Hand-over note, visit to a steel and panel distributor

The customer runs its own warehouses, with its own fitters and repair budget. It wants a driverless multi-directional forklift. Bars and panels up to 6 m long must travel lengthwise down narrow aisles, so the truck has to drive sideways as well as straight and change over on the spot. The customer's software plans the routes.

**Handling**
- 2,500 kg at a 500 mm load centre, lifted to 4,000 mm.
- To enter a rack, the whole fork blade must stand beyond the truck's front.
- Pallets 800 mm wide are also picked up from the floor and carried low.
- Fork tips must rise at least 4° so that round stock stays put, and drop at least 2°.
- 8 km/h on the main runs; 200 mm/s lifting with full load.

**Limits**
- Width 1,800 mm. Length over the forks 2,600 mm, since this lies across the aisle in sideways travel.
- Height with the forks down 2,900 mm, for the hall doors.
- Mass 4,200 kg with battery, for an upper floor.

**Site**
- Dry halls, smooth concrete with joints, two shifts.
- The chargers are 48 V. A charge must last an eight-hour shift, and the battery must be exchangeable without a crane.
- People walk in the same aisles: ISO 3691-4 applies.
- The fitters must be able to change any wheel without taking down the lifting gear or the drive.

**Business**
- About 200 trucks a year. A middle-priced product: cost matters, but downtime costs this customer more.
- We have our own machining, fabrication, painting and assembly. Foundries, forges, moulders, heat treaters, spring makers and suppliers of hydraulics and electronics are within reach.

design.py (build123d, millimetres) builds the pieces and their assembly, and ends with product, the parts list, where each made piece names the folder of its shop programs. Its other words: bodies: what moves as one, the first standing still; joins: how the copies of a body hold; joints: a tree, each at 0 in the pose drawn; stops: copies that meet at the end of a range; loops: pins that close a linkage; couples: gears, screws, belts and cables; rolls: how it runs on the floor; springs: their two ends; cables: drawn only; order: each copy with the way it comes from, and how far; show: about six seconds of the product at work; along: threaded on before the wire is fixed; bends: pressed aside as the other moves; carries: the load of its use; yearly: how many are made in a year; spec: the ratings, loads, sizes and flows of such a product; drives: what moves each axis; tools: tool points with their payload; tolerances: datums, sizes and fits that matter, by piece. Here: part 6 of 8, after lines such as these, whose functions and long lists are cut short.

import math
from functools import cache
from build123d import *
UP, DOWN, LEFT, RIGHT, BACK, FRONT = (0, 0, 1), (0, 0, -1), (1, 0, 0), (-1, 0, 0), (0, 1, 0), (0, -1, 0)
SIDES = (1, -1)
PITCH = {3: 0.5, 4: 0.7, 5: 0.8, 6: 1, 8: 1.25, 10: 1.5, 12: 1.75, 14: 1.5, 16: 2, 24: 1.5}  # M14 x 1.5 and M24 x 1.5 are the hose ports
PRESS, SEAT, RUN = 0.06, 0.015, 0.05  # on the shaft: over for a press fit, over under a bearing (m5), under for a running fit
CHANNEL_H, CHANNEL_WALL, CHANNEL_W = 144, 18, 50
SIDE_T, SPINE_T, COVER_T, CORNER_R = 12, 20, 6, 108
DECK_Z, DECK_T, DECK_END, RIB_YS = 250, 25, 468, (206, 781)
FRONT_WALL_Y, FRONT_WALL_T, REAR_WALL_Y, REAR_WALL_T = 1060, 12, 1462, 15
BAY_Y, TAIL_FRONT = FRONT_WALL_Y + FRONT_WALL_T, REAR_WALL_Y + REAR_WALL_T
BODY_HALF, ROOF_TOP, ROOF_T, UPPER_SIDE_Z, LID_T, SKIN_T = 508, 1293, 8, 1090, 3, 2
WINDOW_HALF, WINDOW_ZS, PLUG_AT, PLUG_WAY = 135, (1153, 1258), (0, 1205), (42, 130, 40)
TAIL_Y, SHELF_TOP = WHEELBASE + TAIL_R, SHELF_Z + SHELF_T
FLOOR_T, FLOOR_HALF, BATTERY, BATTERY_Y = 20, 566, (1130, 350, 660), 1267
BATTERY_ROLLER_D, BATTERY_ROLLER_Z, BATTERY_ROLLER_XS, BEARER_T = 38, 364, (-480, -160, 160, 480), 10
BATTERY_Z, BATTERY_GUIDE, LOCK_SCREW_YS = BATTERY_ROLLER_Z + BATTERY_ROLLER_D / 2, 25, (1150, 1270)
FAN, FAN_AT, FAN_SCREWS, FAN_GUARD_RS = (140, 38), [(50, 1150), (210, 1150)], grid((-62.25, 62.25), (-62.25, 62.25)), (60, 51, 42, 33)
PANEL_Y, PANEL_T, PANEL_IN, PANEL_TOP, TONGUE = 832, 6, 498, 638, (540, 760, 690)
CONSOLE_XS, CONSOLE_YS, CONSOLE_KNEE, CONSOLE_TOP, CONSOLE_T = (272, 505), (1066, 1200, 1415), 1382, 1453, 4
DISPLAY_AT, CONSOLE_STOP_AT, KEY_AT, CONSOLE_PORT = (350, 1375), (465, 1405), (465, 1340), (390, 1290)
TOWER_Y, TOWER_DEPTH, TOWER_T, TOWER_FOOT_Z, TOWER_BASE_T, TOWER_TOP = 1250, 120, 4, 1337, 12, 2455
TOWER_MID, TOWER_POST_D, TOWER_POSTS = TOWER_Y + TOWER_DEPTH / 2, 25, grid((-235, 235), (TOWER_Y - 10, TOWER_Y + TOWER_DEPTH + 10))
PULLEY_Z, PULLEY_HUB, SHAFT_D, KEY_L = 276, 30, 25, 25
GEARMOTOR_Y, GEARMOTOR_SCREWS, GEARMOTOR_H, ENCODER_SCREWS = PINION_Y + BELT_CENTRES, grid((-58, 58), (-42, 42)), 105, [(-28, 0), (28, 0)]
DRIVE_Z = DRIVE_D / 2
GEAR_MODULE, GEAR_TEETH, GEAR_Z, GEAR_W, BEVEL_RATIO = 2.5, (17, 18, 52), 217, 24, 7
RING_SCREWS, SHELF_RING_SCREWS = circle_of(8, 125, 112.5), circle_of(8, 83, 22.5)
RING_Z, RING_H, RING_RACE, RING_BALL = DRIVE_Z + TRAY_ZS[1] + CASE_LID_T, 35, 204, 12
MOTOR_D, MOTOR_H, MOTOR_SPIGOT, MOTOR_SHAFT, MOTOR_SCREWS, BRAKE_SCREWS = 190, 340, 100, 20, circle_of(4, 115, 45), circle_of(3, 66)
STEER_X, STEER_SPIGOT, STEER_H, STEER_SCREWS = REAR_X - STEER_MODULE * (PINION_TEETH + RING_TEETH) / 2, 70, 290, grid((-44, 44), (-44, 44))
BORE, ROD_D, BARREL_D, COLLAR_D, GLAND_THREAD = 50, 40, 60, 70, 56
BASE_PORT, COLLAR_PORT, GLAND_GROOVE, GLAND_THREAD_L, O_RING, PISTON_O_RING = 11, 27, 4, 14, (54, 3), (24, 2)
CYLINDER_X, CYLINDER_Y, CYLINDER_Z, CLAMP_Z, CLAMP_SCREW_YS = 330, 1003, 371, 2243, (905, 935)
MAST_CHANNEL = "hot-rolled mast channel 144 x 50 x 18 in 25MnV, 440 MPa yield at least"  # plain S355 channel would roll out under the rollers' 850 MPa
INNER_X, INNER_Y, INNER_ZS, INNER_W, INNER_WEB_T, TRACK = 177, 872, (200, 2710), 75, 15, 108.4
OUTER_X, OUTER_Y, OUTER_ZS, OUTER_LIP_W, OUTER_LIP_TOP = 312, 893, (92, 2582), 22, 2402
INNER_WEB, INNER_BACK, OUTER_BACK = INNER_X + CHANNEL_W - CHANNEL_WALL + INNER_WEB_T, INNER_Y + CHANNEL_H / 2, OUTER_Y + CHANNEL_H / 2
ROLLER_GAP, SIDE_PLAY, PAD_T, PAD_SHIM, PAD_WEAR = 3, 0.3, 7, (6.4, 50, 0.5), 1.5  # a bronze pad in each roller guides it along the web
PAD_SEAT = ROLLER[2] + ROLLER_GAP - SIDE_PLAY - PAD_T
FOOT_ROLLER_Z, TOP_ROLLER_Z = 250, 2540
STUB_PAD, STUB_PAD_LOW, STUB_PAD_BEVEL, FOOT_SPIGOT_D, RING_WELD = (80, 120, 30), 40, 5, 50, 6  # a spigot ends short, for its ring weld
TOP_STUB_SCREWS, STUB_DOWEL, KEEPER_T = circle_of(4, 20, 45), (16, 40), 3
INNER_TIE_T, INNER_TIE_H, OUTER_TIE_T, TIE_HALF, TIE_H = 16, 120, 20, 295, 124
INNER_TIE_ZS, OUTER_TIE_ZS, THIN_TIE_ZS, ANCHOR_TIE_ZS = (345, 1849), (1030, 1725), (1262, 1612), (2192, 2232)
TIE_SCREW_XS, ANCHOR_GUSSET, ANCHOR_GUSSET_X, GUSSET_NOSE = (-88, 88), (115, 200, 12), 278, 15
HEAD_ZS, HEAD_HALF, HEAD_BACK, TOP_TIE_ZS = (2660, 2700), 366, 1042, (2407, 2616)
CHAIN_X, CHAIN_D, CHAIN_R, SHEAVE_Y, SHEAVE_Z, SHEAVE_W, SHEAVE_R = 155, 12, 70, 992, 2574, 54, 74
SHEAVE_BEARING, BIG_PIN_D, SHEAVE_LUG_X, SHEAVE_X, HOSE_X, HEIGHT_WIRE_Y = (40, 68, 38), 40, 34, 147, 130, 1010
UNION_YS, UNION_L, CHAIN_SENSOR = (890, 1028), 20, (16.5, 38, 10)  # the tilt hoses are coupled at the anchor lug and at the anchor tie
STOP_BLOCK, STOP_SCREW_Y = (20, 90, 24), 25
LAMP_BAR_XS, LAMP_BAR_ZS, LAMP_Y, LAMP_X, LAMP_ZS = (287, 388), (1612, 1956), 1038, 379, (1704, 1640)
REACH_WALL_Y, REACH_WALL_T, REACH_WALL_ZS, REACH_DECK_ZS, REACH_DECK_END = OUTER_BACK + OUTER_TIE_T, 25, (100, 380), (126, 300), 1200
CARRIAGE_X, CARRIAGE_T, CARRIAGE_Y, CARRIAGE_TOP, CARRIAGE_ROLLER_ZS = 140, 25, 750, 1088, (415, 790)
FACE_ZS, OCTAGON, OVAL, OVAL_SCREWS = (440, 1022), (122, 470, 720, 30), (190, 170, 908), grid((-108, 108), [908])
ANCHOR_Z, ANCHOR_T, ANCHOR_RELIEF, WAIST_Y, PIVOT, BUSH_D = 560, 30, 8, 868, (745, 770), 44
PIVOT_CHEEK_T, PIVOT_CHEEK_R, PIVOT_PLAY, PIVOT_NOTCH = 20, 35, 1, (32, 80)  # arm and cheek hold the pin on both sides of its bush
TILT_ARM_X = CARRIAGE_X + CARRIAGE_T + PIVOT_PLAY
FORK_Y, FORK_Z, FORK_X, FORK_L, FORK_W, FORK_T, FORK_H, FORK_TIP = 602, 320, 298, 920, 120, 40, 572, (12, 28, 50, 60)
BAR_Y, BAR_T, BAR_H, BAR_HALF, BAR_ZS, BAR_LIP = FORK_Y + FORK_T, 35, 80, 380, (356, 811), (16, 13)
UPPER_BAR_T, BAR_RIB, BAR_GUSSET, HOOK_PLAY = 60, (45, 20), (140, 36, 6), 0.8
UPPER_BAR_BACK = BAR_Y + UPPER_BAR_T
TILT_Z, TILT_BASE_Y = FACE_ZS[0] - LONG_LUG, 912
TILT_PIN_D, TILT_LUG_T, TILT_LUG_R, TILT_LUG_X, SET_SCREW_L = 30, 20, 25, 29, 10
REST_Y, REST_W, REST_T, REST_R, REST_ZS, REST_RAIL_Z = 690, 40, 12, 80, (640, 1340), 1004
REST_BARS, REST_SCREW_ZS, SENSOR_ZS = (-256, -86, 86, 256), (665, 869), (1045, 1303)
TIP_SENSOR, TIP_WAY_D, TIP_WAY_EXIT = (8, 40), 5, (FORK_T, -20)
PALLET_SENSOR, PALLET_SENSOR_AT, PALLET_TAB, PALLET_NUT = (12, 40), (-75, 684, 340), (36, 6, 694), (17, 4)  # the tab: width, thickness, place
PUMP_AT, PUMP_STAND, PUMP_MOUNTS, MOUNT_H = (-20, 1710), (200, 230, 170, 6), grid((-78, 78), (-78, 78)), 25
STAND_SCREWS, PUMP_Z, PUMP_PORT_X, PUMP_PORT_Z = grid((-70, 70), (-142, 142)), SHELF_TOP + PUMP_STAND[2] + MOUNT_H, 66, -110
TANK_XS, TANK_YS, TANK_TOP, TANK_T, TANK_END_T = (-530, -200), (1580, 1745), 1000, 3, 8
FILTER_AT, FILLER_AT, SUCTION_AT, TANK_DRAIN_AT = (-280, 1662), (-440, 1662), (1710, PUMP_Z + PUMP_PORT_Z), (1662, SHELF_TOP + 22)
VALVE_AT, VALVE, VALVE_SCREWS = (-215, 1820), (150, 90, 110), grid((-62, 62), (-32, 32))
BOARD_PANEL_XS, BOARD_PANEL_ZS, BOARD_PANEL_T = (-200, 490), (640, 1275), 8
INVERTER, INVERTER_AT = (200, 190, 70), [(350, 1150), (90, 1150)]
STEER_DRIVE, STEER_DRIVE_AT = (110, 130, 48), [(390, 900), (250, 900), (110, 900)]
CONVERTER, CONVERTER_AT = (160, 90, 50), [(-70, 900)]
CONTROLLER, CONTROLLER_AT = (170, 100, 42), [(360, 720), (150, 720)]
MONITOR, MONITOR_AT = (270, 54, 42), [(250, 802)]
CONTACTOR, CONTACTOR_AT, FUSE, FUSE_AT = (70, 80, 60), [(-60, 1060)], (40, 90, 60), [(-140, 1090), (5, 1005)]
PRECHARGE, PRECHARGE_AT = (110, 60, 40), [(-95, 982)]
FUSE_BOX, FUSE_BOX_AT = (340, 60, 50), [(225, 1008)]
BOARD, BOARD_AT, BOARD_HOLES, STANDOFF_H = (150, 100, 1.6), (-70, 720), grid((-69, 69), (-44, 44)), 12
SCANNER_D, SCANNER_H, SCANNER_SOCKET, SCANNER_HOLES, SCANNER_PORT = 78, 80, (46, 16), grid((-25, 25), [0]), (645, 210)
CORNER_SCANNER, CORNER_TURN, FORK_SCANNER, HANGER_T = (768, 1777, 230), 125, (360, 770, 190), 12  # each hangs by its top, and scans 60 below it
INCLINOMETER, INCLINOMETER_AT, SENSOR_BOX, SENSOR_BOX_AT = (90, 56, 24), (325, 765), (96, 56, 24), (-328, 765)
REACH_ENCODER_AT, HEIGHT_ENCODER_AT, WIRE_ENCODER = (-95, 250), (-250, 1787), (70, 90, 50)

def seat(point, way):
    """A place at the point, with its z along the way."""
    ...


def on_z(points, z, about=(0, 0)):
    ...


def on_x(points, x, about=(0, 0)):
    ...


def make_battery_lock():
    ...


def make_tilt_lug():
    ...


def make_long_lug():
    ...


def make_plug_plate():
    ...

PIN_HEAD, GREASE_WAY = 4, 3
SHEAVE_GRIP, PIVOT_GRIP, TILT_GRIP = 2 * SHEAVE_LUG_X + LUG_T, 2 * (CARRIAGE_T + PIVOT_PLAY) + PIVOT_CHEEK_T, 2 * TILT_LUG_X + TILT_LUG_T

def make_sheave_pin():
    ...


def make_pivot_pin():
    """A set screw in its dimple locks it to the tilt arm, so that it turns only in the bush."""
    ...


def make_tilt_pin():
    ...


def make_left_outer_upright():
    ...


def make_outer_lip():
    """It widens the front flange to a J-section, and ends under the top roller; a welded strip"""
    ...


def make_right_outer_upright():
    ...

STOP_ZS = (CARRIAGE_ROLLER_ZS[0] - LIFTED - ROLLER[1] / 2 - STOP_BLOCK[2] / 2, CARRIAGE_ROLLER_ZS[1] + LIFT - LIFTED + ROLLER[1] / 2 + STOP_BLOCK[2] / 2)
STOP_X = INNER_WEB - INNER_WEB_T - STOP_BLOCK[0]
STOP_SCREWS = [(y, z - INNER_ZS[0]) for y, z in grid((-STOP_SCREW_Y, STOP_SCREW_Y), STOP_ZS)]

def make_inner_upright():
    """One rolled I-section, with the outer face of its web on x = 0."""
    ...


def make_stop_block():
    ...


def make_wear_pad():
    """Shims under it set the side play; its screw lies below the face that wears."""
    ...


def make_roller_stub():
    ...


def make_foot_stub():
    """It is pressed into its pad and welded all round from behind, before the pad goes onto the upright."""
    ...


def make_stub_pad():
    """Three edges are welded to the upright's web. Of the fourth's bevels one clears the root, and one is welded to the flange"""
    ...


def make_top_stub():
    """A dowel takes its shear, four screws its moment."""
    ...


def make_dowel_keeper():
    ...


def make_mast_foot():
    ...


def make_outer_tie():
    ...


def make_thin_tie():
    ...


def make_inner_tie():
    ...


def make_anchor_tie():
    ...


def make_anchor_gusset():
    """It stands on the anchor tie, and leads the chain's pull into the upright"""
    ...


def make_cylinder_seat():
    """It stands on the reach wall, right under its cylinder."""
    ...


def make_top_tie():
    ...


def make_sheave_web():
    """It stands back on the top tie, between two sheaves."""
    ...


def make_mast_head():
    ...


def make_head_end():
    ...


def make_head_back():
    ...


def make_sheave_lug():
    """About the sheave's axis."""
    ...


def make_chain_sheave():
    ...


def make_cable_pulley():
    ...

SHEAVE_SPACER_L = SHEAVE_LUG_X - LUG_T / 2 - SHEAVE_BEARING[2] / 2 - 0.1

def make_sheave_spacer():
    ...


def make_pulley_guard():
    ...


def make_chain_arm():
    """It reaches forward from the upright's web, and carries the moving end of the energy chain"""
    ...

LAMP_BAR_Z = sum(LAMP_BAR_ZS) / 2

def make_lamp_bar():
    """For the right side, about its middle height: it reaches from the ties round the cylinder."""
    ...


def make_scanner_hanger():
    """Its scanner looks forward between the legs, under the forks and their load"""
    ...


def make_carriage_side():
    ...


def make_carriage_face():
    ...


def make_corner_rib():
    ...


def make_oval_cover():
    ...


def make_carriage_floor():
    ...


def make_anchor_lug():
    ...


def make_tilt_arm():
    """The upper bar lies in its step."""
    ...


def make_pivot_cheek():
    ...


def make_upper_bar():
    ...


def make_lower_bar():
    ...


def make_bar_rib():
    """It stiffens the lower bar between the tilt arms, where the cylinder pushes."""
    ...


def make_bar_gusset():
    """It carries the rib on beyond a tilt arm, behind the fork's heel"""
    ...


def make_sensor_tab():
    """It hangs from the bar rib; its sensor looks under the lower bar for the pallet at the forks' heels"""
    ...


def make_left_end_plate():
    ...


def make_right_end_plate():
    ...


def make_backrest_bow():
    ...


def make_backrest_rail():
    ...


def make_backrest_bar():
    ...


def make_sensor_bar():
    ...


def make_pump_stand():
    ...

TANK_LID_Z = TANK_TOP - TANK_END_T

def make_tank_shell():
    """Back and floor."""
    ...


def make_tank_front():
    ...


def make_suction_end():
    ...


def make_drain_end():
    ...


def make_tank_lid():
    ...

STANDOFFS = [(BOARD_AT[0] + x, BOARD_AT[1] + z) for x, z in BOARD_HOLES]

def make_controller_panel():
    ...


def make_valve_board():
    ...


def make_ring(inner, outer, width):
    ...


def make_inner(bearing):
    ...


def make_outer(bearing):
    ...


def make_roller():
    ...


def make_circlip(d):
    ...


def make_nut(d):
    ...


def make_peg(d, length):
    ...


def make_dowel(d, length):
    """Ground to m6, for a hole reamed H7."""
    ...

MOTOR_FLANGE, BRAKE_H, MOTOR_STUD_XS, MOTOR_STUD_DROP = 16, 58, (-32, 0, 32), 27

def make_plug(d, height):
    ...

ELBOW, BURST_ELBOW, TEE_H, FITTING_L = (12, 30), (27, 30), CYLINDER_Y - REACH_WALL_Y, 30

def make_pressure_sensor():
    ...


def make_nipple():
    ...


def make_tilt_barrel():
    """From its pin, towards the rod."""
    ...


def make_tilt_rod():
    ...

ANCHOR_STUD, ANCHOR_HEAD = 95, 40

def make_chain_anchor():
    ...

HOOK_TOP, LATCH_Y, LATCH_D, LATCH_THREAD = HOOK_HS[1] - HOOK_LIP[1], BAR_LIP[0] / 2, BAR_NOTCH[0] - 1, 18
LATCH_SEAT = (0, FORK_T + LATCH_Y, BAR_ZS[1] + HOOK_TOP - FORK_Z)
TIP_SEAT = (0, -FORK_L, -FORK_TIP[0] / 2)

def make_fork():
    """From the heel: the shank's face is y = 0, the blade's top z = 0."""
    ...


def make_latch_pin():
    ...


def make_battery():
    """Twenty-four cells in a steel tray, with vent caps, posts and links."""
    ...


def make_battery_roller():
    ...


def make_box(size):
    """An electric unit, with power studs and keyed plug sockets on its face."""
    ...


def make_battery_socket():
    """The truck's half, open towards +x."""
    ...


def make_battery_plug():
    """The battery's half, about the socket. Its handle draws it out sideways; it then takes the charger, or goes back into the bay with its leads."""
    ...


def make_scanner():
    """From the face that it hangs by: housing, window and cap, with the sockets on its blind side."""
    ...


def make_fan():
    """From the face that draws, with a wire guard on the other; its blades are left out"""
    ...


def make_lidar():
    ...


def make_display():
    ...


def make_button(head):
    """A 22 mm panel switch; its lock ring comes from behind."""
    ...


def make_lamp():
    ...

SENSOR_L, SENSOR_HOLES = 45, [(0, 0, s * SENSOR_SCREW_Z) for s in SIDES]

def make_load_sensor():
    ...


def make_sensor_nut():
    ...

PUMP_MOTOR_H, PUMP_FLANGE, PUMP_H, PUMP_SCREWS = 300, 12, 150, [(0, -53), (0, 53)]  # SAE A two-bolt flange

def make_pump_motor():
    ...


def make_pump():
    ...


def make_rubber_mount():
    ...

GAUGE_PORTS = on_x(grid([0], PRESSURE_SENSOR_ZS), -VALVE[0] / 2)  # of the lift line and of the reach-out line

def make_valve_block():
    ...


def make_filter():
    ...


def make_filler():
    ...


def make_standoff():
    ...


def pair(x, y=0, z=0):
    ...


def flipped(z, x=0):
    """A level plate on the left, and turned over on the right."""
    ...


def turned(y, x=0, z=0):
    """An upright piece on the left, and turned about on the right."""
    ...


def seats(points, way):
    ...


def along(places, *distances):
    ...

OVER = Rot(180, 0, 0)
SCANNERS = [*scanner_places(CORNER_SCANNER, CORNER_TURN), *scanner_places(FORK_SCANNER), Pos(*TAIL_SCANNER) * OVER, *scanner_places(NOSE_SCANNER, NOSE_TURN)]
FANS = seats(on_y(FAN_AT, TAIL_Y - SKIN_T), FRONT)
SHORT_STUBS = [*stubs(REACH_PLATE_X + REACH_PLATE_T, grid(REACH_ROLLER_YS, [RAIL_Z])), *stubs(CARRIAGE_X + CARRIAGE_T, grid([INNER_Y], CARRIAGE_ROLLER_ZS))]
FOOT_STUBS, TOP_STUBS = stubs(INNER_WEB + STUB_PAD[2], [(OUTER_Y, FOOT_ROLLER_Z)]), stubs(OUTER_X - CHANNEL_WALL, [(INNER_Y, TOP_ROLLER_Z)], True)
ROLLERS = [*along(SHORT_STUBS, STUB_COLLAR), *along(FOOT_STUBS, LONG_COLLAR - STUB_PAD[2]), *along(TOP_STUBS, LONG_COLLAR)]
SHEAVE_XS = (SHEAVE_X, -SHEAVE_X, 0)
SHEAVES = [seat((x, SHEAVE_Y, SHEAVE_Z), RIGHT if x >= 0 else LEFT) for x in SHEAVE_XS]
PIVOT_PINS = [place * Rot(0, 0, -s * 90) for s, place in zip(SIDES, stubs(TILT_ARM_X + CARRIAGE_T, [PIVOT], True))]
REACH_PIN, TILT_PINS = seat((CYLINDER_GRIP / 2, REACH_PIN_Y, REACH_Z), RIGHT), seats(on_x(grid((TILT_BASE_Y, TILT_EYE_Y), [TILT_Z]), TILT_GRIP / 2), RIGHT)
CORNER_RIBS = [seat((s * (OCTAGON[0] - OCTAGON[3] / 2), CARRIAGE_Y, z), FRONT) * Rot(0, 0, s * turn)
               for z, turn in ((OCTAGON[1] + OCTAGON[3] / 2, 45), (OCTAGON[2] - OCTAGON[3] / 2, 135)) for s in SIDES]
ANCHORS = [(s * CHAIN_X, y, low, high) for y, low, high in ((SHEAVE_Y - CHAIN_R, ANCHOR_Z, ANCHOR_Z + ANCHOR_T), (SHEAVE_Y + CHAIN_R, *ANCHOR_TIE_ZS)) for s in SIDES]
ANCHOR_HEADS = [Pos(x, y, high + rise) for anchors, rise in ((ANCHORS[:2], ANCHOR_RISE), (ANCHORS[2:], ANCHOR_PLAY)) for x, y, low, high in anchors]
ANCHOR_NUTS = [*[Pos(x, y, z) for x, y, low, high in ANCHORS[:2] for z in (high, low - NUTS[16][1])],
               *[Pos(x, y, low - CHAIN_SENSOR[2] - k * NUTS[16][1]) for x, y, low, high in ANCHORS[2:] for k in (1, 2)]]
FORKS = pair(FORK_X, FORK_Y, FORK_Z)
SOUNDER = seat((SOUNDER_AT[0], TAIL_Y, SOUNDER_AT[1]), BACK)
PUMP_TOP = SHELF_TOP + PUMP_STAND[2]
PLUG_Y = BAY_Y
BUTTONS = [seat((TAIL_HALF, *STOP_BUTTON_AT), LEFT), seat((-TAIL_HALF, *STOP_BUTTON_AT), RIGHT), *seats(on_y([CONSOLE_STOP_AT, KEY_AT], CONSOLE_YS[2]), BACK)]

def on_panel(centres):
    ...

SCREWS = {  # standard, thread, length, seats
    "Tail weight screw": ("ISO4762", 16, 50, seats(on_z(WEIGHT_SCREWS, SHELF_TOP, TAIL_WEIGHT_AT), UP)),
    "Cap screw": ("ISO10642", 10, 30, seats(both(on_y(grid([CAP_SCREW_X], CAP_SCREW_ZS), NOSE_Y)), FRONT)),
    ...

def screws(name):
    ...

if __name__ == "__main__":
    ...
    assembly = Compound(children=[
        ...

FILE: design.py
        *[p * make_roller_stub() for p in SHORT_STUBS],  # Roller stub
        *[p * make_roller() for p in ROLLERS],  # Roller
        *[p * make_ring(*PAD_SHIM) for p in along(ROLLERS, PAD_SEAT - PAD_SHIM[2])],  # Pad shim
        *[p * make_wear_pad() for p in along(ROLLERS, PAD_SEAT)],  # Wear pad
        *screws("Pad screw"),  # Pad screw
        *[p * make_scanner_hanger() for p in flipped(FORK_SCANNER[2] + HANGER_T / 2)],  # Scanner hanger
        *screws("Mast screw"),  # Mast screw
        # outer mast
        Pos(OUTER_X, OUTER_Y, OUTER_ZS[0]) * make_left_outer_upright(),  # Left outer upright-1
        Pos(-OUTER_X, OUTER_Y, OUTER_ZS[0]) * make_right_outer_upright(),  # Right outer upright-1
        *[p * make_outer_lip() for p in pair(OUTER_X - CHANNEL_W - OUTER_LIP_W / 2, OUTER_Y - (CHANNEL_H - CHANNEL_WALL) / 2, OUTER_ZS[0])],  # Outer lip
        Pos(0, OUTER_BACK + OUTER_TIE_T / 2, 0) * make_mast_foot(),  # Mast foot-1
        *[Pos(0, OUTER_BACK + OUTER_TIE_T / 2, z) * make_outer_tie() for z in OUTER_TIE_ZS],  # Outer tie
        *[Pos(0, OUTER_BACK + OUTER_TIE_T / 2, z) * make_thin_tie() for z in THIN_TIE_ZS],  # Thin tie
        Pos(0, 0, ANCHOR_TIE_ZS[0]) * make_anchor_tie(),  # Anchor tie-1

        *[p * make_anchor_gusset() for p in pair(ANCHOR_GUSSET_X, OUTER_BACK, ANCHOR_TIE_ZS[1])],  # Anchor gusset
        *[p * make_cylinder_seat() for p in flipped(CYLINDER_Z - DECK_T / 2)],  # Cylinder seat
        *[p * make_lamp_bar() for p in flipped(LAMP_BAR_Z)[::-1]],  # Lamp bar
        Pos() * make_chain_arm(),  # Chain arm-1
        *[p * make_top_stub() for p in TOP_STUBS],  # Top stub
        *[p * make_dowel(*STUB_DOWEL) for p in along(TOP_STUBS, -CHANNEL_WALL)],  # Stub dowel
        *[p * make_dowel_keeper() for p in along(TOP_STUBS, -CHANNEL_WALL)],  # Dowel keeper
        *screws("Stub screw"),  # Stub screw
        # inner mast
        *[p * make_inner_upright() for p in turned(INNER_Y, INNER_WEB, INNER_ZS[0])],  # Inner upright
        *[Pos(0, INNER_BACK + INNER_TIE_T / 2, z) * make_inner_tie() for z in INNER_TIE_ZS],  # Inner tie
        *screws("Tie screw"),  # Tie screw
        Pos(0, INNER_BACK + INNER_TIE_T / 2, 0) * make_top_tie(),  # Top tie-1
        *[p * make_sheave_web() for p in pair(SHEAVE_X / 2, INNER_BACK + INNER_TIE_T)],  # Sheave web
        Pos(0, 0, HEAD_ZS[0]) * make_mast_head(),  # Mast head-1
        *[p * make_head_end() for p in pair(HEAD_HALF + SIDE_T / 2)],  # Head end
        *[p * make_head_back() for p in turned(HEAD_BACK + PANEL_T / 2)],  # Head back
        *[p * make_stub_pad() for p in pair(INNER_WEB + STUB_PAD[2] / 2, OUTER_Y, FOOT_ROLLER_Z)],  # Stub pad
        *[p * make_foot_stub() for p in FOOT_STUBS],  # Foot stub
        *[Pos(x + s * SHEAVE_LUG_X, SHEAVE_Y, SHEAVE_Z) * make_sheave_lug() for x in SHEAVE_XS for s in SIDES],  # Sheave lug
        *[p * make_chain_sheave() for p in SHEAVES[:2]],  # Chain sheave
        SHEAVES[2] * make_cable_pulley(),  # Cable pulley-1
        *[p * make_sheave_spacer() for p in along(SHEAVES, -SHEAVE_BEARING[2] / 2 - SHEAVE_SPACER_L, SHEAVE_BEARING[2] / 2)],  # Sheave spacer
        *[p * make_inner(SHEAVE_BEARING) for p in along(SHEAVES, -SHEAVE_BEARING[2] / 2)],  # Sheave bearing inner
        *[p * make_outer(SHEAVE_BEARING) for p in along(SHEAVES, -SHEAVE_BEARING[2] / 2)],  # Sheave bearing outer
        *[p * make_sheave_pin() for p in along(SHEAVES, -SHEAVE_GRIP / 2)],  # Sheave pin
        *[p * make_circlip(BIG_PIN_D) for p in [*along(SHEAVES, SHEAVE_GRIP / 2 + 0.35), *along(PIVOT_PINS, PIVOT_GRIP + 0.35), *along([p * OVER for p in SHEAVES], SHEAVE_GRIP / 2 + 0.35)]],  # Large circlip
        Pos() * make_pulley_guard(),  # Pulley guard-1
        *screws("Guard screw"),  # Guard screw
        *[p * make_stop_block() for z in STOP_ZS for p in pair(STOP_X + STOP_BLOCK[0] / 2, INNER_Y, z)],  # Stop block
        *screws("Stop screw"),  # Stop screw
        *[p * make_chain_anchor() for p in ANCHOR_HEADS],  # Chain anchor
        *[p * make_nut(16) for p in ANCHOR_NUTS],  # Anchor nut
        *[seat((x, y, low), DOWN) * make_ring(*CHAIN_SENSOR) for x, y, low, high in ANCHORS[2:]],  # Slack chain sensor
        # fork carriage
        *[p * make_carriage_side() for p in pair(CARRIAGE_X + CARRIAGE_T / 2)],  # Carriage side
        Pos(0, CARRIAGE_Y + OUTER_TIE_T / 2, 0) * make_carriage_face(),  # Carriage face-1
        *[p * make_corner_rib() for p in CORNER_RIBS],  # Corner rib
        Pos(0, CARRIAGE_Y + OUTER_TIE_T + PANEL_T / 2, 0) * make_oval_cover(),  # Oval cover-1
        *screws("Oval screw"),  # Oval screw
        Pos(0, 0, FACE_ZS[0]) * make_carriage_floor(),  # Carriage floor-1
        *[p * make_anchor_lug() for p in flipped(ANCHOR_Z + ANCHOR_T / 2)],  # Anchor lug
        *[seat((s * TILT_LUG_X, TILT_BASE_Y, FACE_ZS[0]), DOWN) * make_long_lug() for s in SIDES],  # Long lug
        *[p * make_ring(BIG_PIN_D, BUSH_D + PRESS, CARRIAGE_T) for p in along(PIVOT_PINS, CARRIAGE_T + PIVOT_PLAY)],  # Pivot bush
        *[p * make_pivot_pin() for p in PIVOT_PINS],  # Pivot pin
        *screws("Pivot set screw"),  # Pivot set screw
        seat((0, TILT_BASE_Y, TILT_Z), FRONT) * make_tilt_barrel(),  # Tilt cylinder-1
        seat((0, TILT_BASE_Y, TILT_Z), FRONT) * make_tilt_rod(),  # Tilt cylinder rod-1
        *[p * make_tilt_pin() for p in TILT_PINS],  # Tilt pin
        *[p * make_circlip(TILT_PIN_D) for p in along(TILT_PINS, TILT_GRIP + 0.35)],  # Tilt circlip
        *screws("Set screw"),  # Set screw
        *[p * OVER * make_nipple() for p in along([*TILT_PINS, *PIVOT_PINS], -PIN_HEAD)],  # Grease nipple
        # tilt frame and forks
        *[p * make_tilt_arm() for p in pair(TILT_ARM_X + CARRIAGE_T / 2)],  # Tilt arm
        *[p * make_pivot_cheek() for p in pair(CARRIAGE_X - PIVOT_PLAY - PIVOT_CHEEK_T / 2)],  # Pivot cheek
        Pos(0, BAR_Y, BAR_ZS[1]) * make_upper_bar(),  # Upper fork bar-1
        Pos(0, BAR_Y, BAR_ZS[0]) * Rot(0, 180, 0) * make_lower_bar(),  # Lower fork bar-1
        *[seat((s * TILT_LUG_X, BAR_Y + BAR_T, TILT_Z), BACK) * make_tilt_lug() for s in SIDES],  # Tilt lug
        Pos(0, BAR_Y + BAR_T, TILT_Z + TILT_LUG_R) * make_bar_rib(),  # Bar rib-1
        *[p * make_bar_gusset() for p in flipped(TILT_Z + TILT_LUG_R + BAR_RIB[1] / 2)],  # Bar gusset
        Pos(PALLET_SENSOR_AT[0], PALLET_TAB[2], 0) * make_sensor_tab(),  # Sensor tab-1
        seat(PALLET_SENSOR_AT, BACK) * make_peg(*PALLET_SENSOR),  # Pallet sensor-1
        *[seat((PALLET_SENSOR_AT[0], PALLET_TAB[2] + dy, PALLET_SENSOR_AT[2]), BACK) * make_sensor_nut() for dy in (-PALLET_NUT[1], PALLET_TAB[1])],  # Sensor nut
        Pos(BAR_HALF, 0, 0) * make_left_end_plate(),  # Left end plate-1
        Pos(-BAR_HALF, 0, 0) * make_right_end_plate(),  # Right end plate-1
        *screws("Bar screw"),  # Bar screw
        Pos(0, REST_Y, 0) * make_backrest_bow(),  # Backrest bow-1
        Pos(0, REST_Y, REST_RAIL_Z) * make_backrest_rail(),  # Backrest rail-1
        *[Pos(x, REST_Y, 0) * make_backrest_bar() for x in REST_BARS[:3]],  # Backrest bar
        Pos(REST_BARS[3], REST_Y, 0) * make_sensor_bar(),  # Sensor bar-1
        *screws("Backrest screw"),  # Backrest screw
        *[Pos(REST_BARS[3] + REST_T / 2, REST_Y, z) * make_load_sensor() for z in SENSOR_ZS],  # Load sensor
        *screws("Sensor screw"),  # Sensor screw
        seat((INCLINOMETER_AT[0], UPPER_BAR_BACK, INCLINOMETER_AT[1]), BACK) * make_box(INCLINOMETER),  # Inclinometer-1
        seat((SENSOR_BOX_AT[0], UPPER_BAR_BACK, SENSOR_BOX_AT[1]), BACK) * make_box(SENSOR_BOX),  # Sensor box-1
        *[p * make_fork() for p in FORKS],  # Fork
        *[p * seat(TIP_SEAT, BACK) * make_peg(TIP_SENSOR[0] - RUN, TIP_SENSOR[1]) for p in FORKS],  # Fork tip sensor
        *[p * make_latch_pin() for p in pair(FORK_X, BAR_Y + LATCH_Y, BAR_ZS[1] + HOOK_TOP)],  # Latch pin
        # hydraulics
        Pos(*PUMP_AT, SHELF_TOP) * make_pump_stand(),  # Pump stand-1
        *screws("Stand screw"),  # Stand screw
        *[p * make_rubber_mount() for p in seats(on_z(PUMP_MOUNTS, PUMP_TOP, PUMP_AT), UP)],  # Rubber mount
        *[p * make_nut(8) for p in seats(on_z(PUMP_MOUNTS, PUMP_TOP - PUMP_STAND[3], PUMP_AT), DOWN)],  # Mount nut
        Pos(*PUMP_AT, PUMP_Z) * make_pump_motor(),  # Pump motor-1
        *screws("Mount screw"),  # Mount screw
        Pos(*PUMP_AT, PUMP_Z) * make_pump(),  # Gear pump-1
        *screws("Pump screw"),  # Pump screw
        Pos(*VALVE_AT, SHELF_TOP) * make_valve_block(),  # Valve block-1
        *screws("Valve screw"),  # Valve screw
        *[Pos(*VALVE_AT, SHELF_TOP) * p * make_pressure_sensor() for p in seats(GAUGE_PORTS, RIGHT)],  # Pressure sensor
        Pos() * make_tank_shell(),  # Tank shell-1
        Pos(0, TANK_YS[0] + TANK_T / 2, 0) * make_tank_front(),  # Tank front-1
        Pos(TANK_XS[0] + TANK_END_T / 2, 0, 0) * make_drain_end(),  # Drain end-1
        Pos(TANK_XS[1] - TANK_END_T / 2, 0, 0) * make_suction_end(),  # Suction end-1
        Pos(0, 0, TANK_LID_Z) * make_tank_lid(),  # Tank lid-1
        seat((TANK_XS[0], *TANK_DRAIN_AT), RIGHT) * make_plug(24, 10),  # Tank plug-1
        seat((TANK_XS[1], *SUCTION_AT), LEFT) * make_plug(24, FITTING_L),  # Suction fitting-1
        Pos(*FILTER_AT, TANK_TOP) * make_filter(),  # Return filter-1
        *screws("Filter screw"),  # Filter screw
        Pos(*FILLER_AT, TANK_TOP) * make_filler(),  # Filler cap-1
        # electrics
        *[seat((x, BATTERY_Y, BATTERY_ROLLER_Z), BACK) * make_battery_roller() for x in BATTERY_ROLLER_XS],  # Battery roller
        Pos(0, BATTERY_Y, BATTERY_Z) * make_battery(),  # Battery-1
        *[p * make_battery_lock() for p in pair(FLOOR_HALF + SIDE_T / 2)],  # Battery lock
        *screws("Lock screw"),  # Lock screw
        Pos(0, PLUG_Y + PANEL_T / 2, 0) * make_plug_plate(),  # Plug plate-1
        *screws("Plug plate screw"),  # Plug plate screw
        seat((PLUG_AT[0], PLUG_Y, PLUG_AT[1]), FRONT) * make_battery_socket(),  # Battery socket-1
        seat((PLUG_AT[0], PLUG_Y, PLUG_AT[1]), FRONT) * make_battery_plug(),  # Battery plug-1
        Pos(0, TAIL_FRONT + BOARD_PANEL_T / 2, 0) * make_controller_panel(),  # Controller panel-1
        *screws("Panel screw"),  # Panel screw
        *[p * make_box(INVERTER) for p in on_panel(INVERTER_AT)],  # Inverter
        *[p * make_box(STEER_DRIVE) for p in on_panel(STEER_DRIVE_AT)],  # Steering drive
        *[p * make_box(CONVERTER) for p in on_panel(CONVERTER_AT)],  # Converter
        on_panel(CONTROLLER_AT)[0] * make_box(CONTROLLER),  # Vehicle controller-1
        on_panel(CONTROLLER_AT)[1] * make_box(CONTROLLER),  # Safety controller-1
        *[p * make_box(MONITOR) for p in on_panel(MONITOR_AT)],  # Motion monitor
        *[p * make_box(CONTACTOR) for p in on_panel(CONTACTOR_AT)],  # Contactor
        *[p * make_box(PRECHARGE) for p in on_panel(PRECHARGE_AT)],  # Precharge relay
        on_panel(FUSE_AT)[0] * make_box(FUSE),  # Main fuse-1
        on_panel(FUSE_AT)[1] * make_box(FUSE),  # Feed fuse-1
        *[p * make_box(FUSE_BOX) for p in on_panel(FUSE_BOX_AT)],  # Fuse box
        *screws("Box screw"),  # Box screw
        *[p * make_standoff() for p in on_panel(STANDOFFS)],  # Standoff
        on_panel([BOARD_AT])[0] * Pos(0, 0, STANDOFF_H) * Rot(0, 0, 180) * make_valve_board(),  # Valve driver board-1
        *screws("Board screw"),  # Board screw
        *[p * make_fan() for p in FANS],  # Fan
        *screws("Fan screw"),  # Fan screw
        *[p * make_scanner() for p in SCANNERS],  # Safety scanner
        *screws("Scanner screw"),  # Scanner screw
        Pos(0, TOWER_MID, TOWER_TOP + ROOF_T) * make_lidar(),  # Navigation scanner-1
        seat((REACH_ENCODER_AT[0], REAR_WALL_Y, REACH_ENCODER_AT[1]), FRONT) * make_box(WIRE_ENCODER),  # Wire encoder-1
        seat((HEIGHT_ENCODER_AT[0], REACH_WALL_Y, HEIGHT_ENCODER_AT[1]), BACK) * make_box(WIRE_ENCODER),  # Wire encoder-2
        *screws("Device screw"),  # Device screw
        seat((DISPLAY_AT[0], CONSOLE_YS[2], DISPLAY_AT[1]), BACK) * make_display(),  # Display-1
        *screws("Display screw"),  # Display screw
        *[p * make_button(40) for p in BUTTONS[:3]],  # Stop button
        BUTTONS[3] * make_button(22),  # Key switch-1
        SOUNDER * make_button(30),  # Sounder-1
        *[p * make_ring(22, 30, 8) for p in [*along(BUTTONS[:2], -SKIN_T - 8), *along(BUTTONS[2:], -CONSOLE_T - 8), *along([SOUNDER], -SKIN_T - 8)]],  # Switch nut
        seat((-LAMP_X, LAMP_Y, LAMP_ZS[0]), FRONT) * make_lamp(),  # Warning lamp-1
        seat((-LAMP_X, LAMP_Y, LAMP_ZS[1]), FRONT) * make_lamp(),  # Blue spot-1
    ])


# ---------------------------------------------------------------- product

GREY, DARK, RED, OXIDE, ZINC = "#596166 paint", "#3a3d3f paint", "#f4492f paint", "#302727 paint", "zinc steel"
S355, S235, DC01, C45, CRMO, CASE = "structural steel S355", "mild steel S235", "steel DC01", "steel C45", "alloy steel 42CrMo4", "case-hardening steel 16MnCr5"

MADE = [  # material, finish, pieces
    (S355, GREY, "Reach rail, Leg spine, Leg deck, Leg floor, Splash rib, Leg rib, Rear deck, Front wall, Rear wall, Battery floor, Roller bearer, Upper side, Roof, Drive shelf, Tail post, "
                 "Cylinder keel, Bar rib, Short lug, Long lug, Bracket top, Bracket cheek, Caster arm, Caster top, Caster blade, Reach plate, Reach wall, Reach deck, Roller stub, Foot stub, Left outer upright, "
                 "Right outer upright, Outer lip, Mast foot, Outer tie, Thin tie, Anchor tie, Cylinder seat, Inner tie, Top tie, Mast head, Sheave lug, Carriage side, "
                 "Carriage face, Carriage floor, Anchor lug, Tilt arm, Upper fork bar, Lower fork bar, Left end plate, Right end plate, Lift cylinder base, Reach cylinder base, "
                 "Lift cylinder barrel, Reach cylinder barrel, Cylinder collar, Case lid, Arm stop, Kingpin, Caster kingpin, Tilt lug, Corner rib, Chain arm, Corner hanger, Nose hanger, Scanner hanger, Battery guide, "
                 "Lock block, Hatch tab, Jack pad, Scanner ledge, Anchor gusset, Stub pad, Pivot cheek, Bar gusset, Sensor tab"),
    (S235, GREY, "Left leg side, Right leg side, Left nose, Right nose, Bumper, Leg counterweight, Tail counterweight, Left rail cap, Right rail cap, Left leg cover, Right leg cover, Left side panel, "
                 "Right side panel, Panel cheek, Foot, Console, Console side, Tower base, Tower face, Tower web, Tower top, Tower post, Oval cover, Backrest bow, Backrest rail, Backrest bar, Sensor bar, "
                 "Battery lock, Case cover, Deck counterweight, Drive hatch, Caster hatch, Cable guard"),
    (S235, DARK, "Lamp bar, Head end, Head back, Pump stand, Tank shell, Tank front, Suction end, Drain end, Tank lid"),
    (S355, DARK, "Sheave web"),
    (S235, "black paint", "Pulley guard"),
    (S235, ZINC, "Cylinder clamp, Spring seat, Spring cup, Spring cover"),
    (S355, ZINC, "Bearing retainer, Caster spacer, Caster wheel spacer, Sheave spacer, Cheek spacer, Wheel spacer, Dowel keeper"),
    (S355, "steel", "Hub spacer, Bevel spacer, Hub cone spacer, Bevel cone spacer, Pinion spacer, Idler spacer, Kingpin spacer, Stop tube"),
    (DC01, RED, "Left hood face, Right hood face, Hood side, Hood cheek, Hood back, Left tail panel, Right tail panel, Rear door"),
    (DC01, GREY, "Tail lid"),
    (C45, "steel", "Kingpin housing, Caster housing, Pinion sleeve, Seal carrier, Caster axle, Top stub, Chain sheave, Stop block, Sector gear"),
    (C45, ZINC, "Axle washer, Base washer, Shaft washer, Kingpin cap"),
    (CRMO, "steel", "Stub axle, Wheel shaft, Leg pinion, Steering pinion, Cylinder pin, Arm pin, Sheave pin, Pivot pin, Tilt pin"),
    ("phosphor bronze", "bronze", "Wear pad"),
    (CASE, "steel", "Motor pinion, Idler gear, Spur wheel"),
    ("hardened shaft steel", "chrome", "Lift cylinder rod, Reach cylinder rod"),
    ("cast iron", OXIDE, "Load wheel hub, Caster hub"),
    ("ductile iron", OXIDE, "Drive rim"),
    ("cast iron", "steel", "Gland, Piston"),
    ("cast steel", DARK, "Gear case"),
    ("spring steel", "black paint", "Caster spring"),
    (C45, "blackened steel", "Cable pulley"),
    ("aluminium 5052-H32", "aluminium", "Controller panel"),
    (S235, "white paint", "Plug plate"),
    ("FR4", "green", "Valve driver board"),
]


def threads(points, way, d, depth, male=False, pitch=None):
    return [{"male": male, "d": d, "pitch": pitch or PITCH[d], "from": list(p), "to": [a + depth * b for a, b in zip(p, way)]} for p in points]


def bought(name, finish="steel", grams=None, *thread_lists, material=None):
    piece = {"bought": name, "finish": finish, "grams": grams, "material": material, "threads": sum(thread_lists, [])}
    return {key: value for key, value in piece.items() if value}


def bearing(first, second, name):
    return {first: bought(name), second: bought(name)}


def tyre(size, grams):
    return bought(f"polyurethane tyre {size}, 95 Shore A, cast onto the hub by a tyre shop", "#a8755a rubber", grams, material="TPU")


def rubber(name, grams):
    return bought(name, "black rubber", grams, material="rubber EPDM")


ORIGIN = [(0, 0, 0)]
LEG_GEARMOTOR, REAR_GEARMOTOR = "right-angle BLDC gear motor 48 V 600 W 3000 rpm 40:1 with a 4 Nm spring-applied brake", "planetary BLDC gear motor 48 V 600 W 3000 rpm 50:1 with a 4 Nm spring-applied brake, splined shaft"
TRACTION_MOTOR, BEVEL_SET = "AC traction motor 48 V 5.5 kW 2700 rpm with sensor-bearing encoder, splined shaft", "spiral bevel reducer set 7:49, lapped, splined"
SLEWING_RING, TILT_CYLINDER = "four-point slewing bearing 130 x 294 x 42, outer teeth m3 z96", "double-acting hydraulic cylinder 63/35, 21 MPa, with bushed eyes and pilot check valves"
RING_ENCODER, CONNECTOR = "absolute magnetic ring encoder 24 V, 102 mm bore, two channels, PL d, CANopen Safety", "battery connector 48 V 350 A with handle"

pieces = {name: {"folder": name.lower().replace(" ", "_"), "material": material, "finish": finish} for material, finish, names in MADE for name in names.split(", ")}
for name in ("Reach rail", "Left outer upright", "Right outer upright"):
    pieces[name]["stock"] = MAST_CHANNEL  # it is sawn, drilled and welded like S355
pieces["Gland"]["threads"] = threads([(0, 0, -GLAND_THREAD_L)], UP, GLAND_THREAD, GLAND_THREAD_L - GLAND_GROOVE, True, 1.5)
pieces["Cylinder collar"]["threads"] = threads([(0, 0, -GLAND_GROOVE)], DOWN, GLAND_THREAD, GLAND_THREAD_L - GLAND_GROOVE, False, 1.5)
pieces |= {name: {"bought": f"{standard} M{d}x{length}"} for name, (standard, d, length, _) in SCREWS.items()}
pieces["Hood screw"]["finish"], pieces["Cap screw"]["finish"] = RED, GREY
pieces |= {
    **bearing("Kingpin bearing cone", "Kingpin bearing cup", "tapered roller bearing 32918, greased, with a Nilos ring"),
    **bearing("Swivel bearing cone", "Swivel bearing cup", "tapered roller bearing 32912, greased, with a Nilos ring"),
    **bearing("Wheel bearing inner", "Wheel bearing outer", "ball bearing 6210-2RS"),
    **bearing("Pinion bearing cone", "Pinion bearing cup", "tapered roller bearing 32005, greased, with a Nilos ring"),
    **bearing("Hub bearing cone", "Hub bearing cup", "tapered roller bearing 32010"),
    **bearing("Bevel bearing cone", "Bevel bearing cup", "tapered roller bearing 30206"),
    **bearing("Caster bearing inner", "Caster bearing outer", "ball bearing 6206-2RS"),
    **bearing("Sheave bearing inner", "Sheave bearing outer", "full-complement roller bearing SL04 5008"),
    "Roller": bought("sealed mast roller bearing 55 x 107.7 x 31"),
    "Pad shim": bought("shim washer 6.4 x 50 x 0.5"),
    "Pinion shim": bought("shim ring DIN 988 30 x 42 x 1"),
    "Crown shim": bought("shim ring DIN 988 50 x 62 x 1"),
    "Inner upright": bought("rolled mast I-profile 144 x 75 for 107.7 mm rollers, 25MnV, cut to length and tapped", GREY, None, threads(on_x(STOP_SCREWS, 0), RIGHT, 10, INNER_WEB_T), material=S355),
    "Fork": bought("forged fork 120 x 40 x 920, made to order with hooks for lips 455 apart and a way for a tip sensor, 1250 kg at 500 mm, proof tested to ISO 2330", "#4c4a47 paint", None, threads([LATCH_SEAT], DOWN, LATCH_THREAD, 20, pitch=1.5), material=CRMO),
    "Needle bearing": bought("needle roller bearing HK 1620"),
    "Pivot bush": bought("wrapped bronze bush 40 x 44 x 25", "bronze", material="phosphor bronze"),
    "Kingpin locknut": bought("self-locking shaft nut KM12, M60 x 2", "steel", None, threads(ORIGIN, UP, 60, 11, False, 2)),
    "Anchor nut": {"bought": "ISO4032 M16"},
    "Jack nut": {"bought": "ISO4032 M16"},
    "Lid dowel": {"bought": "ISO2338 8x45"},
    "Hood pin": {"bought": "ISO2338 10x24"},
    "Mount nut": {"bought": "ISO4032 M8"},
    "Wheel washer": {"bought": "ISO7089 16"},
    "Gearmotor washer": bought("heavy washer DIN 7349 10.5 x 25 x 4", ZINC),
    "Idler pin": bought("hardened dowel pin ISO 8734 16 x 60"),
    "Stub dowel": bought("hardened pull-out dowel pin ISO 8735 16 x 40"),
    "Pinion key": bought("parallel key DIN 6885 A 8 x 7 x 25"),
    "Grease nipple": bought("grease nipple DIN 71412 A, M6", ZINC, None, threads(ORIGIN, DOWN, 6, 5, True)),
    "Small circlip": bought("circlip DIN 471 20 x 1.2", "blackened steel", material="spring steel"),
    "Tilt circlip": {**bought("circlip DIN 471 30 x 1.5", "blackened steel", material="spring steel"), "flexible": True},
    "Large circlip": {**bought("circlip DIN 471 40 x 1.75", "blackened steel", material="spring steel"), "flexible": True},
    "Load tyre": tyre("220 x 114", 1500),
    "Caster tyre": tyre("204 x 76", 1050),
    "Drive tyre": tyre("380 x 165", 9500),
    "Reach buffer": bought("polyurethane rubber buffer 25 x 40, 90 Shore A, with M8 stud", "black rubber", 30, threads(ORIGIN, DOWN, 8, 10, True), material="rubber PU"),
    "Rubber mount": bought("rubber mount 30 x 25, M8 x 20 stud and M8 socket", "black rubber", 45, threads(ORIGIN, DOWN, 8, 20, True), threads([(0, 0, MOUNT_H)], DOWN, 8, 10), material="rubber NR"),
    "Hose grommet": rubber("oval edge grommet 110 x 60 for a 12 mm wall", 40),
    "Rear hose grommet": rubber("oval edge grommet 100 x 44 for a 15 mm wall", 35),
    "Hose strap": {**bought("cable tie 8 x 300", "black plastic", 4, material="PA6"), "flexible": True},
    "Chain bracket": bought("end bracket of an energy chain, 88 x 25 inside, R125, with strain relief", "black plastic", 250, material="PA6-GF30"),
    "Cable bush": rubber("push-in cable grommet 44 x 25", 10),
    "Power bush": rubber("push-in cable grommet 80 x 25", 20),
    "Scanner bush": rubber("push-in cable grommet 20 x 12", 3),
    "Motor seal": bought("radial shaft seal 50 x 62 x 7", "black rubber", 25, material="rubber NBR"),
    "Hub seal": bought("radial shaft seal 60 x 80 x 8", "black rubber", 30, material="rubber NBR"),
    "Gland O-ring": bought("O-ring 54 x 3", "black rubber", material="rubber NBR"),
    "Piston O-ring": bought("O-ring 24 x 2", "black rubber", material="rubber NBR"),
    "Rod seal": bought("polyurethane rod seal 40 x 48 x 6.5", "blue rubber", material="TPU"),
    "Wiper": bought("polyurethane wiper seal 40 x 48 x 7", "black rubber", material="TPU"),
    "Piston seal": bought("polyurethane piston seal 50 x 42 x 7.5", "blue rubber", material="TPU"),
    "Guide ring": {**bought("split guide ring 50 x 4 x 1.55, filled PTFE", "brown plastic", material="PTFE"), "flexible": True},
    "Oil plug": bought("drain plug M14 x 1.5 with sealing ring", ZINC, None, threads(ORIGIN, DOWN, 14, 8, True)),
    "Breather plug": bought("filler plug M14 x 1.5 with breather, dipstick and sealing ring", "brass", None, threads(ORIGIN, DOWN, 14, 8, True)),
    "Burst valve": bought("swivel hose elbow with hose-burst valve, M14 x 1.5 taper stud, closes at 28 L/min", ZINC, None, threads(ORIGIN, DOWN, 14, 8, True)),
    "Hose elbow": bought("hose elbow, M14 x 1.5 taper stud, 24 degree cone", ZINC, None, threads(ORIGIN, DOWN, 14, 8, True)),
    "Hose union": bought("straight hose union, M14 x 1.5 taper stud, 24 degree cone", ZINC, None, threads(ORIGIN, DOWN, 14, 8, True)),
    "Hose tee": bought("hose tee on an M14 x 1.5 stud, 24 degree cones", ZINC, None, threads(ORIGIN, DOWN, 14, 8, True)),
    "Tank plug": bought("drain plug M24 x 1.5 with sealing ring", ZINC, None, threads(ORIGIN, DOWN, 24, 8, True)),
    "Suction fitting": bought("straight hose fitting M24 x 1.5 with sealing ring", ZINC, None, threads(ORIGIN, DOWN, 24, 8, True)),
    "Large pulley": bought("steel timing pulley 8M-40S-21 with a 25 mm keyed taper bush"),
    "Small pulley": bought("steel timing pulley 8M-28S-21 with a 25 mm keyed taper bush"),
    "Timing belt": bought("carbon-cord timing belt 8MGT-800-21", "black rubber", 80, material="TPU"),
    "Leg gearmotor": bought(LEG_GEARMOTOR, "black paint", 11000, threads(on_z(GEARMOTOR_SCREWS, 0), DOWN, 10, 20)),
    "Leg gearmotor output": bought(LEG_GEARMOTOR, "steel", 700, threads([(0, 0, PULLEY_Z + PULLEY_HUB - 0.5 - DECK_Z)], DOWN, 8, 17)),

    "Rear gearmotor": bought(REAR_GEARMOTOR, "black paint", 9500, threads(on_z(ENCODER_SCREWS, STEER_H), DOWN, 4, 10)),
    "Rear gearmotor output": bought(REAR_GEARMOTOR, "steel", 700, threads([(0, 0, RING_Z + RING_H - GEAR_W + 0.5 - SHELF_TOP)], UP, 8, 17)),
    "Steering encoder": bought("multi-turn absolute encoder 24 V, two channels, PL d, CANopen Safety", "aluminium", 200, material="aluminium 6061-T6"),
    "Speed encoder": bought("sin/cos safety encoder 24 V, two channels, PL d", "aluminium", 200, material="aluminium 6061-T6"),
    "Code ring": bought(RING_ENCODER, "steel", 100),
    "Read head": bought(RING_ENCODER, "aluminium", 30, material="aluminium 6061-T6"),
    "Inclinometer": bought("inclination sensor 24 V, 0.1 degree, CANopen", "black plastic", 150),
    "Traction motor": bought(TRACTION_MOTOR, "black paint", 37000, threads(on_z(BRAKE_SCREWS, MOTOR_H), DOWN, 8, 16)),
    "Traction rotor": bought(TRACTION_MOTOR, "steel", 6000, threads([(0, 0, DRIVE_Z + GEAR_Z + 0.5 - SHELF_TOP)], UP, 8, 17)),
    "Brake": bought("spring-applied brake 24 V 50 W, 60 Nm", "steel", 6500, threads(on_z(ENCODER_SCREWS, BRAKE_H), DOWN, 4, 10)),
    "Bevel pinion": bought(BEVEL_SET, "steel", None, threads([(0, 0, GEAR_Z + GEAR_W - 0.5)], DOWN, 8, 17)),
    "Crown wheel": bought(BEVEL_SET),
    "Slewing ring gear": bought(SLEWING_RING),
    "Slewing ring inner": bought(SLEWING_RING, "steel", None, threads(on_z(SHELF_RING_SCREWS, 0), DOWN, 12, 24)),
    "Tilt cylinder": bought(TILT_CYLINDER, GREY, 3600),
    "Tilt cylinder rod": bought(TILT_CYLINDER, "chrome", 1700),
    "Chain anchor": bought("leaf chain anchor bolt M16 for LH1234", "blackened steel", None, threads(ORIGIN, DOWN, 16, ANCHOR_STUD, True)),
    "Latch pin": bought("sprung fork latch pin M18 x 1.5 with lever", ZINC, None, threads(ORIGIN, DOWN, LATCH_THREAD, 17, True, 1.5)),
    "Pump motor": bought("AC pump motor 48 V 8.6 kW S3-15% with speed sensor", "black paint", 38000, threads(on_z(PUMP_SCREWS, 0), UP, 10, 18)),
    "Gear pump": bought("gear pump 12 cc, 21 MPa, SAE A", "aluminium", 3800),
    "Valve block": bought("solenoid valve block 24 V, six proportional coils on one plug, with main and port relief, load-holding and lowering valves", "aluminium", 6500, threads(GAUGE_PORTS, LEFT, 14, 10)),
    "Pressure sensor": bought("pressure sensor 24 V, 25 MPa, M14 x 1.5", "steel", 60, threads(ORIGIN, DOWN, 14, 8, True)),
    "Return filter": bought("tank-top return filter 50 L/min", "aluminium", 900),
    "Filler cap": bought("filler and breather cap M14 x 1.5", "red plastic", 80, threads(ORIGIN, DOWN, 14, 8, True)),
    "Battery": bought("lead-acid traction battery 48 V 400 Ah, 24 cells in a steel tray, with float caps and one watering coupling", "#2d2f31 paint", 665000),
    "Battery roller": bought("heavy-duty steel roller 38 x 350, 12 mm spindle, 250 kg", ZINC, 1300),
    "Battery socket": bought(CONNECTOR, "grey plastic", 200),
    "Battery plug": bought(CONNECTOR, "grey plastic", 200),
    "Inverter": bought("AC motor controller 48 V 450 A, CANopen, safe torque off", "black plastic", 3200),
    "Steering drive": bought("servo drive 48 V 40 A, CANopen, safe torque off, safe brake output", "black plastic", 700),
    "Converter": bought("DC-DC converter 48 V to 24 V 15 A, fused", "aluminium", 900),
    "Vehicle controller": bought("vehicle controller 24 V, two CAN buses, Ethernet", "grey plastic", 700),
    "Safety controller": bought("safety controller 24 V, two channels", "yellow plastic", 600),
    "Motion monitor": bought("safe speed and position module of the safety controller, 24 V, six encoder inputs, two channels, PL d", "yellow plastic", 600),
    "Contactor": bought("main contactor 48 V 350 A, 24 V coil", "black plastic", 700),
    "Precharge relay": bought("precharge relay 48 V with a 22 ohm 100 W resistor, 24 V coil", "black plastic", 300),
    "Main fuse": bought("fuse 300 A in its holder", "black plastic", 200),
    "Feed fuse": bought("fuse 80 A in its holder", "black plastic", 200),
    "Fan": bought("fan 24 V 14 W, 140 x 38, 300 m3/h, with finger guard", "black plastic", 400, threads(on_z(FAN_SCREWS, 0), UP, 4, 14)),
    "Fuse box": bought("fuse box 48 V, three 30 A fuses and a negative bar", "black plastic", 500),
    "Standoff": bought("hexagon standoff M3 x 12, male and female", "brass", None, threads(ORIGIN, DOWN, 3, 6, True), threads([(0, 0, STANDOFF_H)], DOWN, 3, 8)),
    "Safety scanner": bought("safety laser scanner 24 V 4 W, 275 degrees", "#2d2f31 plastic", 300, threads(on_z(SCANNER_HOLES, 0), DOWN, 5, 10)),
    "Navigation scanner": bought("navigation laser scanner 24 V 10 W, 360 degrees", "#2d2f31 plastic", 900),
    "Wire encoder": bought("draw-wire encoder 24 V 3 m, two channels, PL d, CANopen Safety", "aluminium", 500),
    "Load sensor": bought("photoelectric load sensor 24 V", "white plastic", 90, threads(SENSOR_HOLES, LEFT, 4, 10)),
    "Fork tip sensor": bought("photoelectric sensor 24 V, 8 mm barrel, 300 mm range", "black plastic", 10),
    "Pallet sensor": bought("photoelectric sensor 24 V, M12 x 1, with background suppression", "black plastic", 20, threads(ORIGIN, UP, *PALLET_SENSOR, True, 1)),
    "Sensor nut": bought("panel nut M12 x 1", "black plastic", 2, threads(ORIGIN, UP, PALLET_SENSOR[0], PALLET_NUT[1], False, 1)),
    "Slack chain sensor": bought("force washer sensor 24 V for M16, reads to 30 kN, bears 90 kN", "steel", 70),
    "Sensor box": bought("sensor input box 24 V, CANopen", "black plastic", 150),
    "Sounder": bought("panel sounder 22 mm 24 V 1 W, 95 dB", "black plastic", 40, threads(ORIGIN, DOWN, 22, 14, True, 1)),
    "Display": bought("display 24 V 4.3 inch, CANopen", "black plastic", 300),
    "Stop button": bought("emergency stop switch 22 mm, two contacts", "red plastic", 60, threads(ORIGIN, DOWN, 22, 14, True, 1)),
    "Key switch": bought("key switch 22 mm 48 V", "chrome", 60, threads(ORIGIN, DOWN, 22, 14, True, 1)),
    "Switch nut": bought("panel nut M22 x 1", "black plastic", 4, threads(ORIGIN, UP, 22, 8, False, 1)),
    "Warning lamp": bought("amber LED warning lamp 24 V 3 W", "#ff7a45 plastic", 70, threads(ORIGIN, DOWN, 6, PANEL_T + 2, True)),
    "Blue spot": bought("blue LED spot lamp 24 V 5 W", "#c9d3dc plastic", 70, threads(ORIGIN, DOWN, 6, PANEL_T + 2, True)),
}


def copies(listing):
    """'Pin 1-3, Nut 2, Plate' gives Pin-1, Pin-2, Pin-3, Nut-2 and Plate-1; a bare screw's name gives all its copies."""
    names = []
    for item in listing.split(", "):
        piece, _, numbers = item.rpartition(" ") if item[-1].isdigit() else (item, "", f"1-{len(SCREWS[item][3]) if item in SCREWS else 1}")
        first, _, last = numbers.partition("-")
        names += [f"{piece}-{k}" for k in range(int(first), int(last or first) + 1)]
    return names


def rollers(numbers):
    """Mast rollers, each with its side pad."""
    return ", ".join(f"{piece} {numbers}" for piece in ("Roller", "Pad shim", "Wear pad", "Pad screw"))


def batch(k, count):
    """The numbers of the k-th batch of so many copies."""
    return f"{(k - 1) * count + 1}-{k * count}"


LEGS = ((1, 1, "left"), (2, -1, "right"))  # copy, side, name
bodies = {"chassis": copies("Rear wall")}
for k, s, side in LEGS:
    two = batch(k, 2)
    bodies |= {
        f"{side} bracket": copies(f"Bracket top {k}, Bracket cheek {k}, Kingpin {k}, Kingpin bearing cone {two}, Kingpin spacer {k}, Kingpin cap {k}, Kingpin screw {batch(k, 4)}, Code ring {k}, "
                                  f"Stub axle {k}, Wheel bearing inner {two}, Axle washer {k}, Axle screw {k}, Cheek spacer {k}, Wheel spacer {k}, Sector gear {k}, Sector screw {batch(k, 5)}"),
        f"{side} wheel": copies(f"Load wheel hub {k}, Load tyre {k}, Wheel bearing outer {two}"),
        f"{side} pinion": copies(f"Leg pinion {k}, Pinion key {k}, Pinion bearing cone {two}, Pinion spacer {k}, Large pulley {k}, Shaft washer {k}, Washer screw {k}"),
        f"{side} gearmotor": copies(f"Leg gearmotor output {k}, Small pulley {k}, Shaft washer {k + 2}, Washer screw {k + 2}"),
        f"{side} sheave": copies(f"Chain sheave {k}, Sheave bearing outer {k}"),
        f"caster wheel {k}": copies(f"Caster hub {k}, Caster tyre {k}, Caster bearing outer {two}"),
    }
bodies |= {
    "drive unit": copies("Gear case, Case lid, Lid dowel 1-2, Lobe screw, Motor seal, Case cover, Case cover screw, Oil plug, Breather plug, Hub bearing cup 1-2, Hub spacer, Seal carrier, Carrier screw, Hub seal, "
                         "Bevel bearing cup 1-2, Bevel spacer, Bearing retainer, Retainer screw, Idler pin, Idler spacer, Slewing ring gear, Ring screw, Short ring screw"),
    "drive wheel": copies("Wheel shaft, Crown shim, Crown wheel, Drive rim, Drive tyre, Wheel washer 1-6, Wheel bolt, Hub bearing cone 1-2, Hub cone spacer, Axle washer 3, Axle screw 3"),
    "bevel pinion": copies("Bevel pinion, Bevel bearing cone 1-2, Bevel cone spacer, Pinion shim, Spur wheel, Shaft washer 7, Washer screw 7"),
    "idler": copies("Idler gear, Needle bearing"),
    "rotor": copies("Traction rotor, Motor pinion, Shaft washer 6, Washer screw 6"),
    "rear pinion": copies("Rear gearmotor output, Steering pinion, Shaft washer 5, Washer screw 5"),
    "caster arm": copies("Caster arm, Short lug 3-4, Caster housing, Swivel bearing cup 1-2, Spring seat, Seat screw 1-4"),
    "caster": copies("Caster top, Caster blade, Caster kingpin, Swivel bearing cone 1-2, Kingpin locknut, Caster axle, Caster spacer 1-2, Caster wheel spacer 1-2, Caster bearing inner 1-4, Shaft washer 8-9, Washer screw 8-9"),
    "reach carriage": copies(f"Reach wall, Reach plate 1-2, Reach deck 1-2, Roller stub 1-4, {rollers('1-4')}, {rollers('11-12')}, Mast screw, Left outer upright, Right outer upright, Outer lip 1-2, Mast foot, Outer tie 1-2, "
                             "Thin tie 1-2, Anchor tie, Cylinder seat 1-2, Lamp bar 1-2, Top stub 1-2, Stub dowel 1-2, Dowel keeper 1-2, Stub screw, Lift cylinder base 1-2, Lift cylinder barrel 1-2, Cylinder collar 1-2, Gland 1-2, "
                             "Gland O-ring 1-2, Rod seal 1-2, Wiper 1-2, Burst valve 1-2, Hose elbow 2-3, Hose tee 1-2, Cylinder clamp 1-2, Clamp screw, Base washer 1-2, Base screw, Reach cylinder rod, "
                             "Piston 3, Piston seal 3, Piston O-ring 3, Guide ring 5-6, Piston screw 3, Rod screw, Chain anchor 3-4, Anchor nut 5-8, Wire encoder 2, Device screw 7-8, Warning lamp, Blue spot, "
                             "Hose strap 1-8, Chain arm, Chain bracket 2, Bracket screw 3-4, Scanner hanger 1-2, Safety scanner 3-4, Scanner screw 5-8, Anchor gusset 1-2, Hose union 5-8, Slack chain sensor 1-2"),
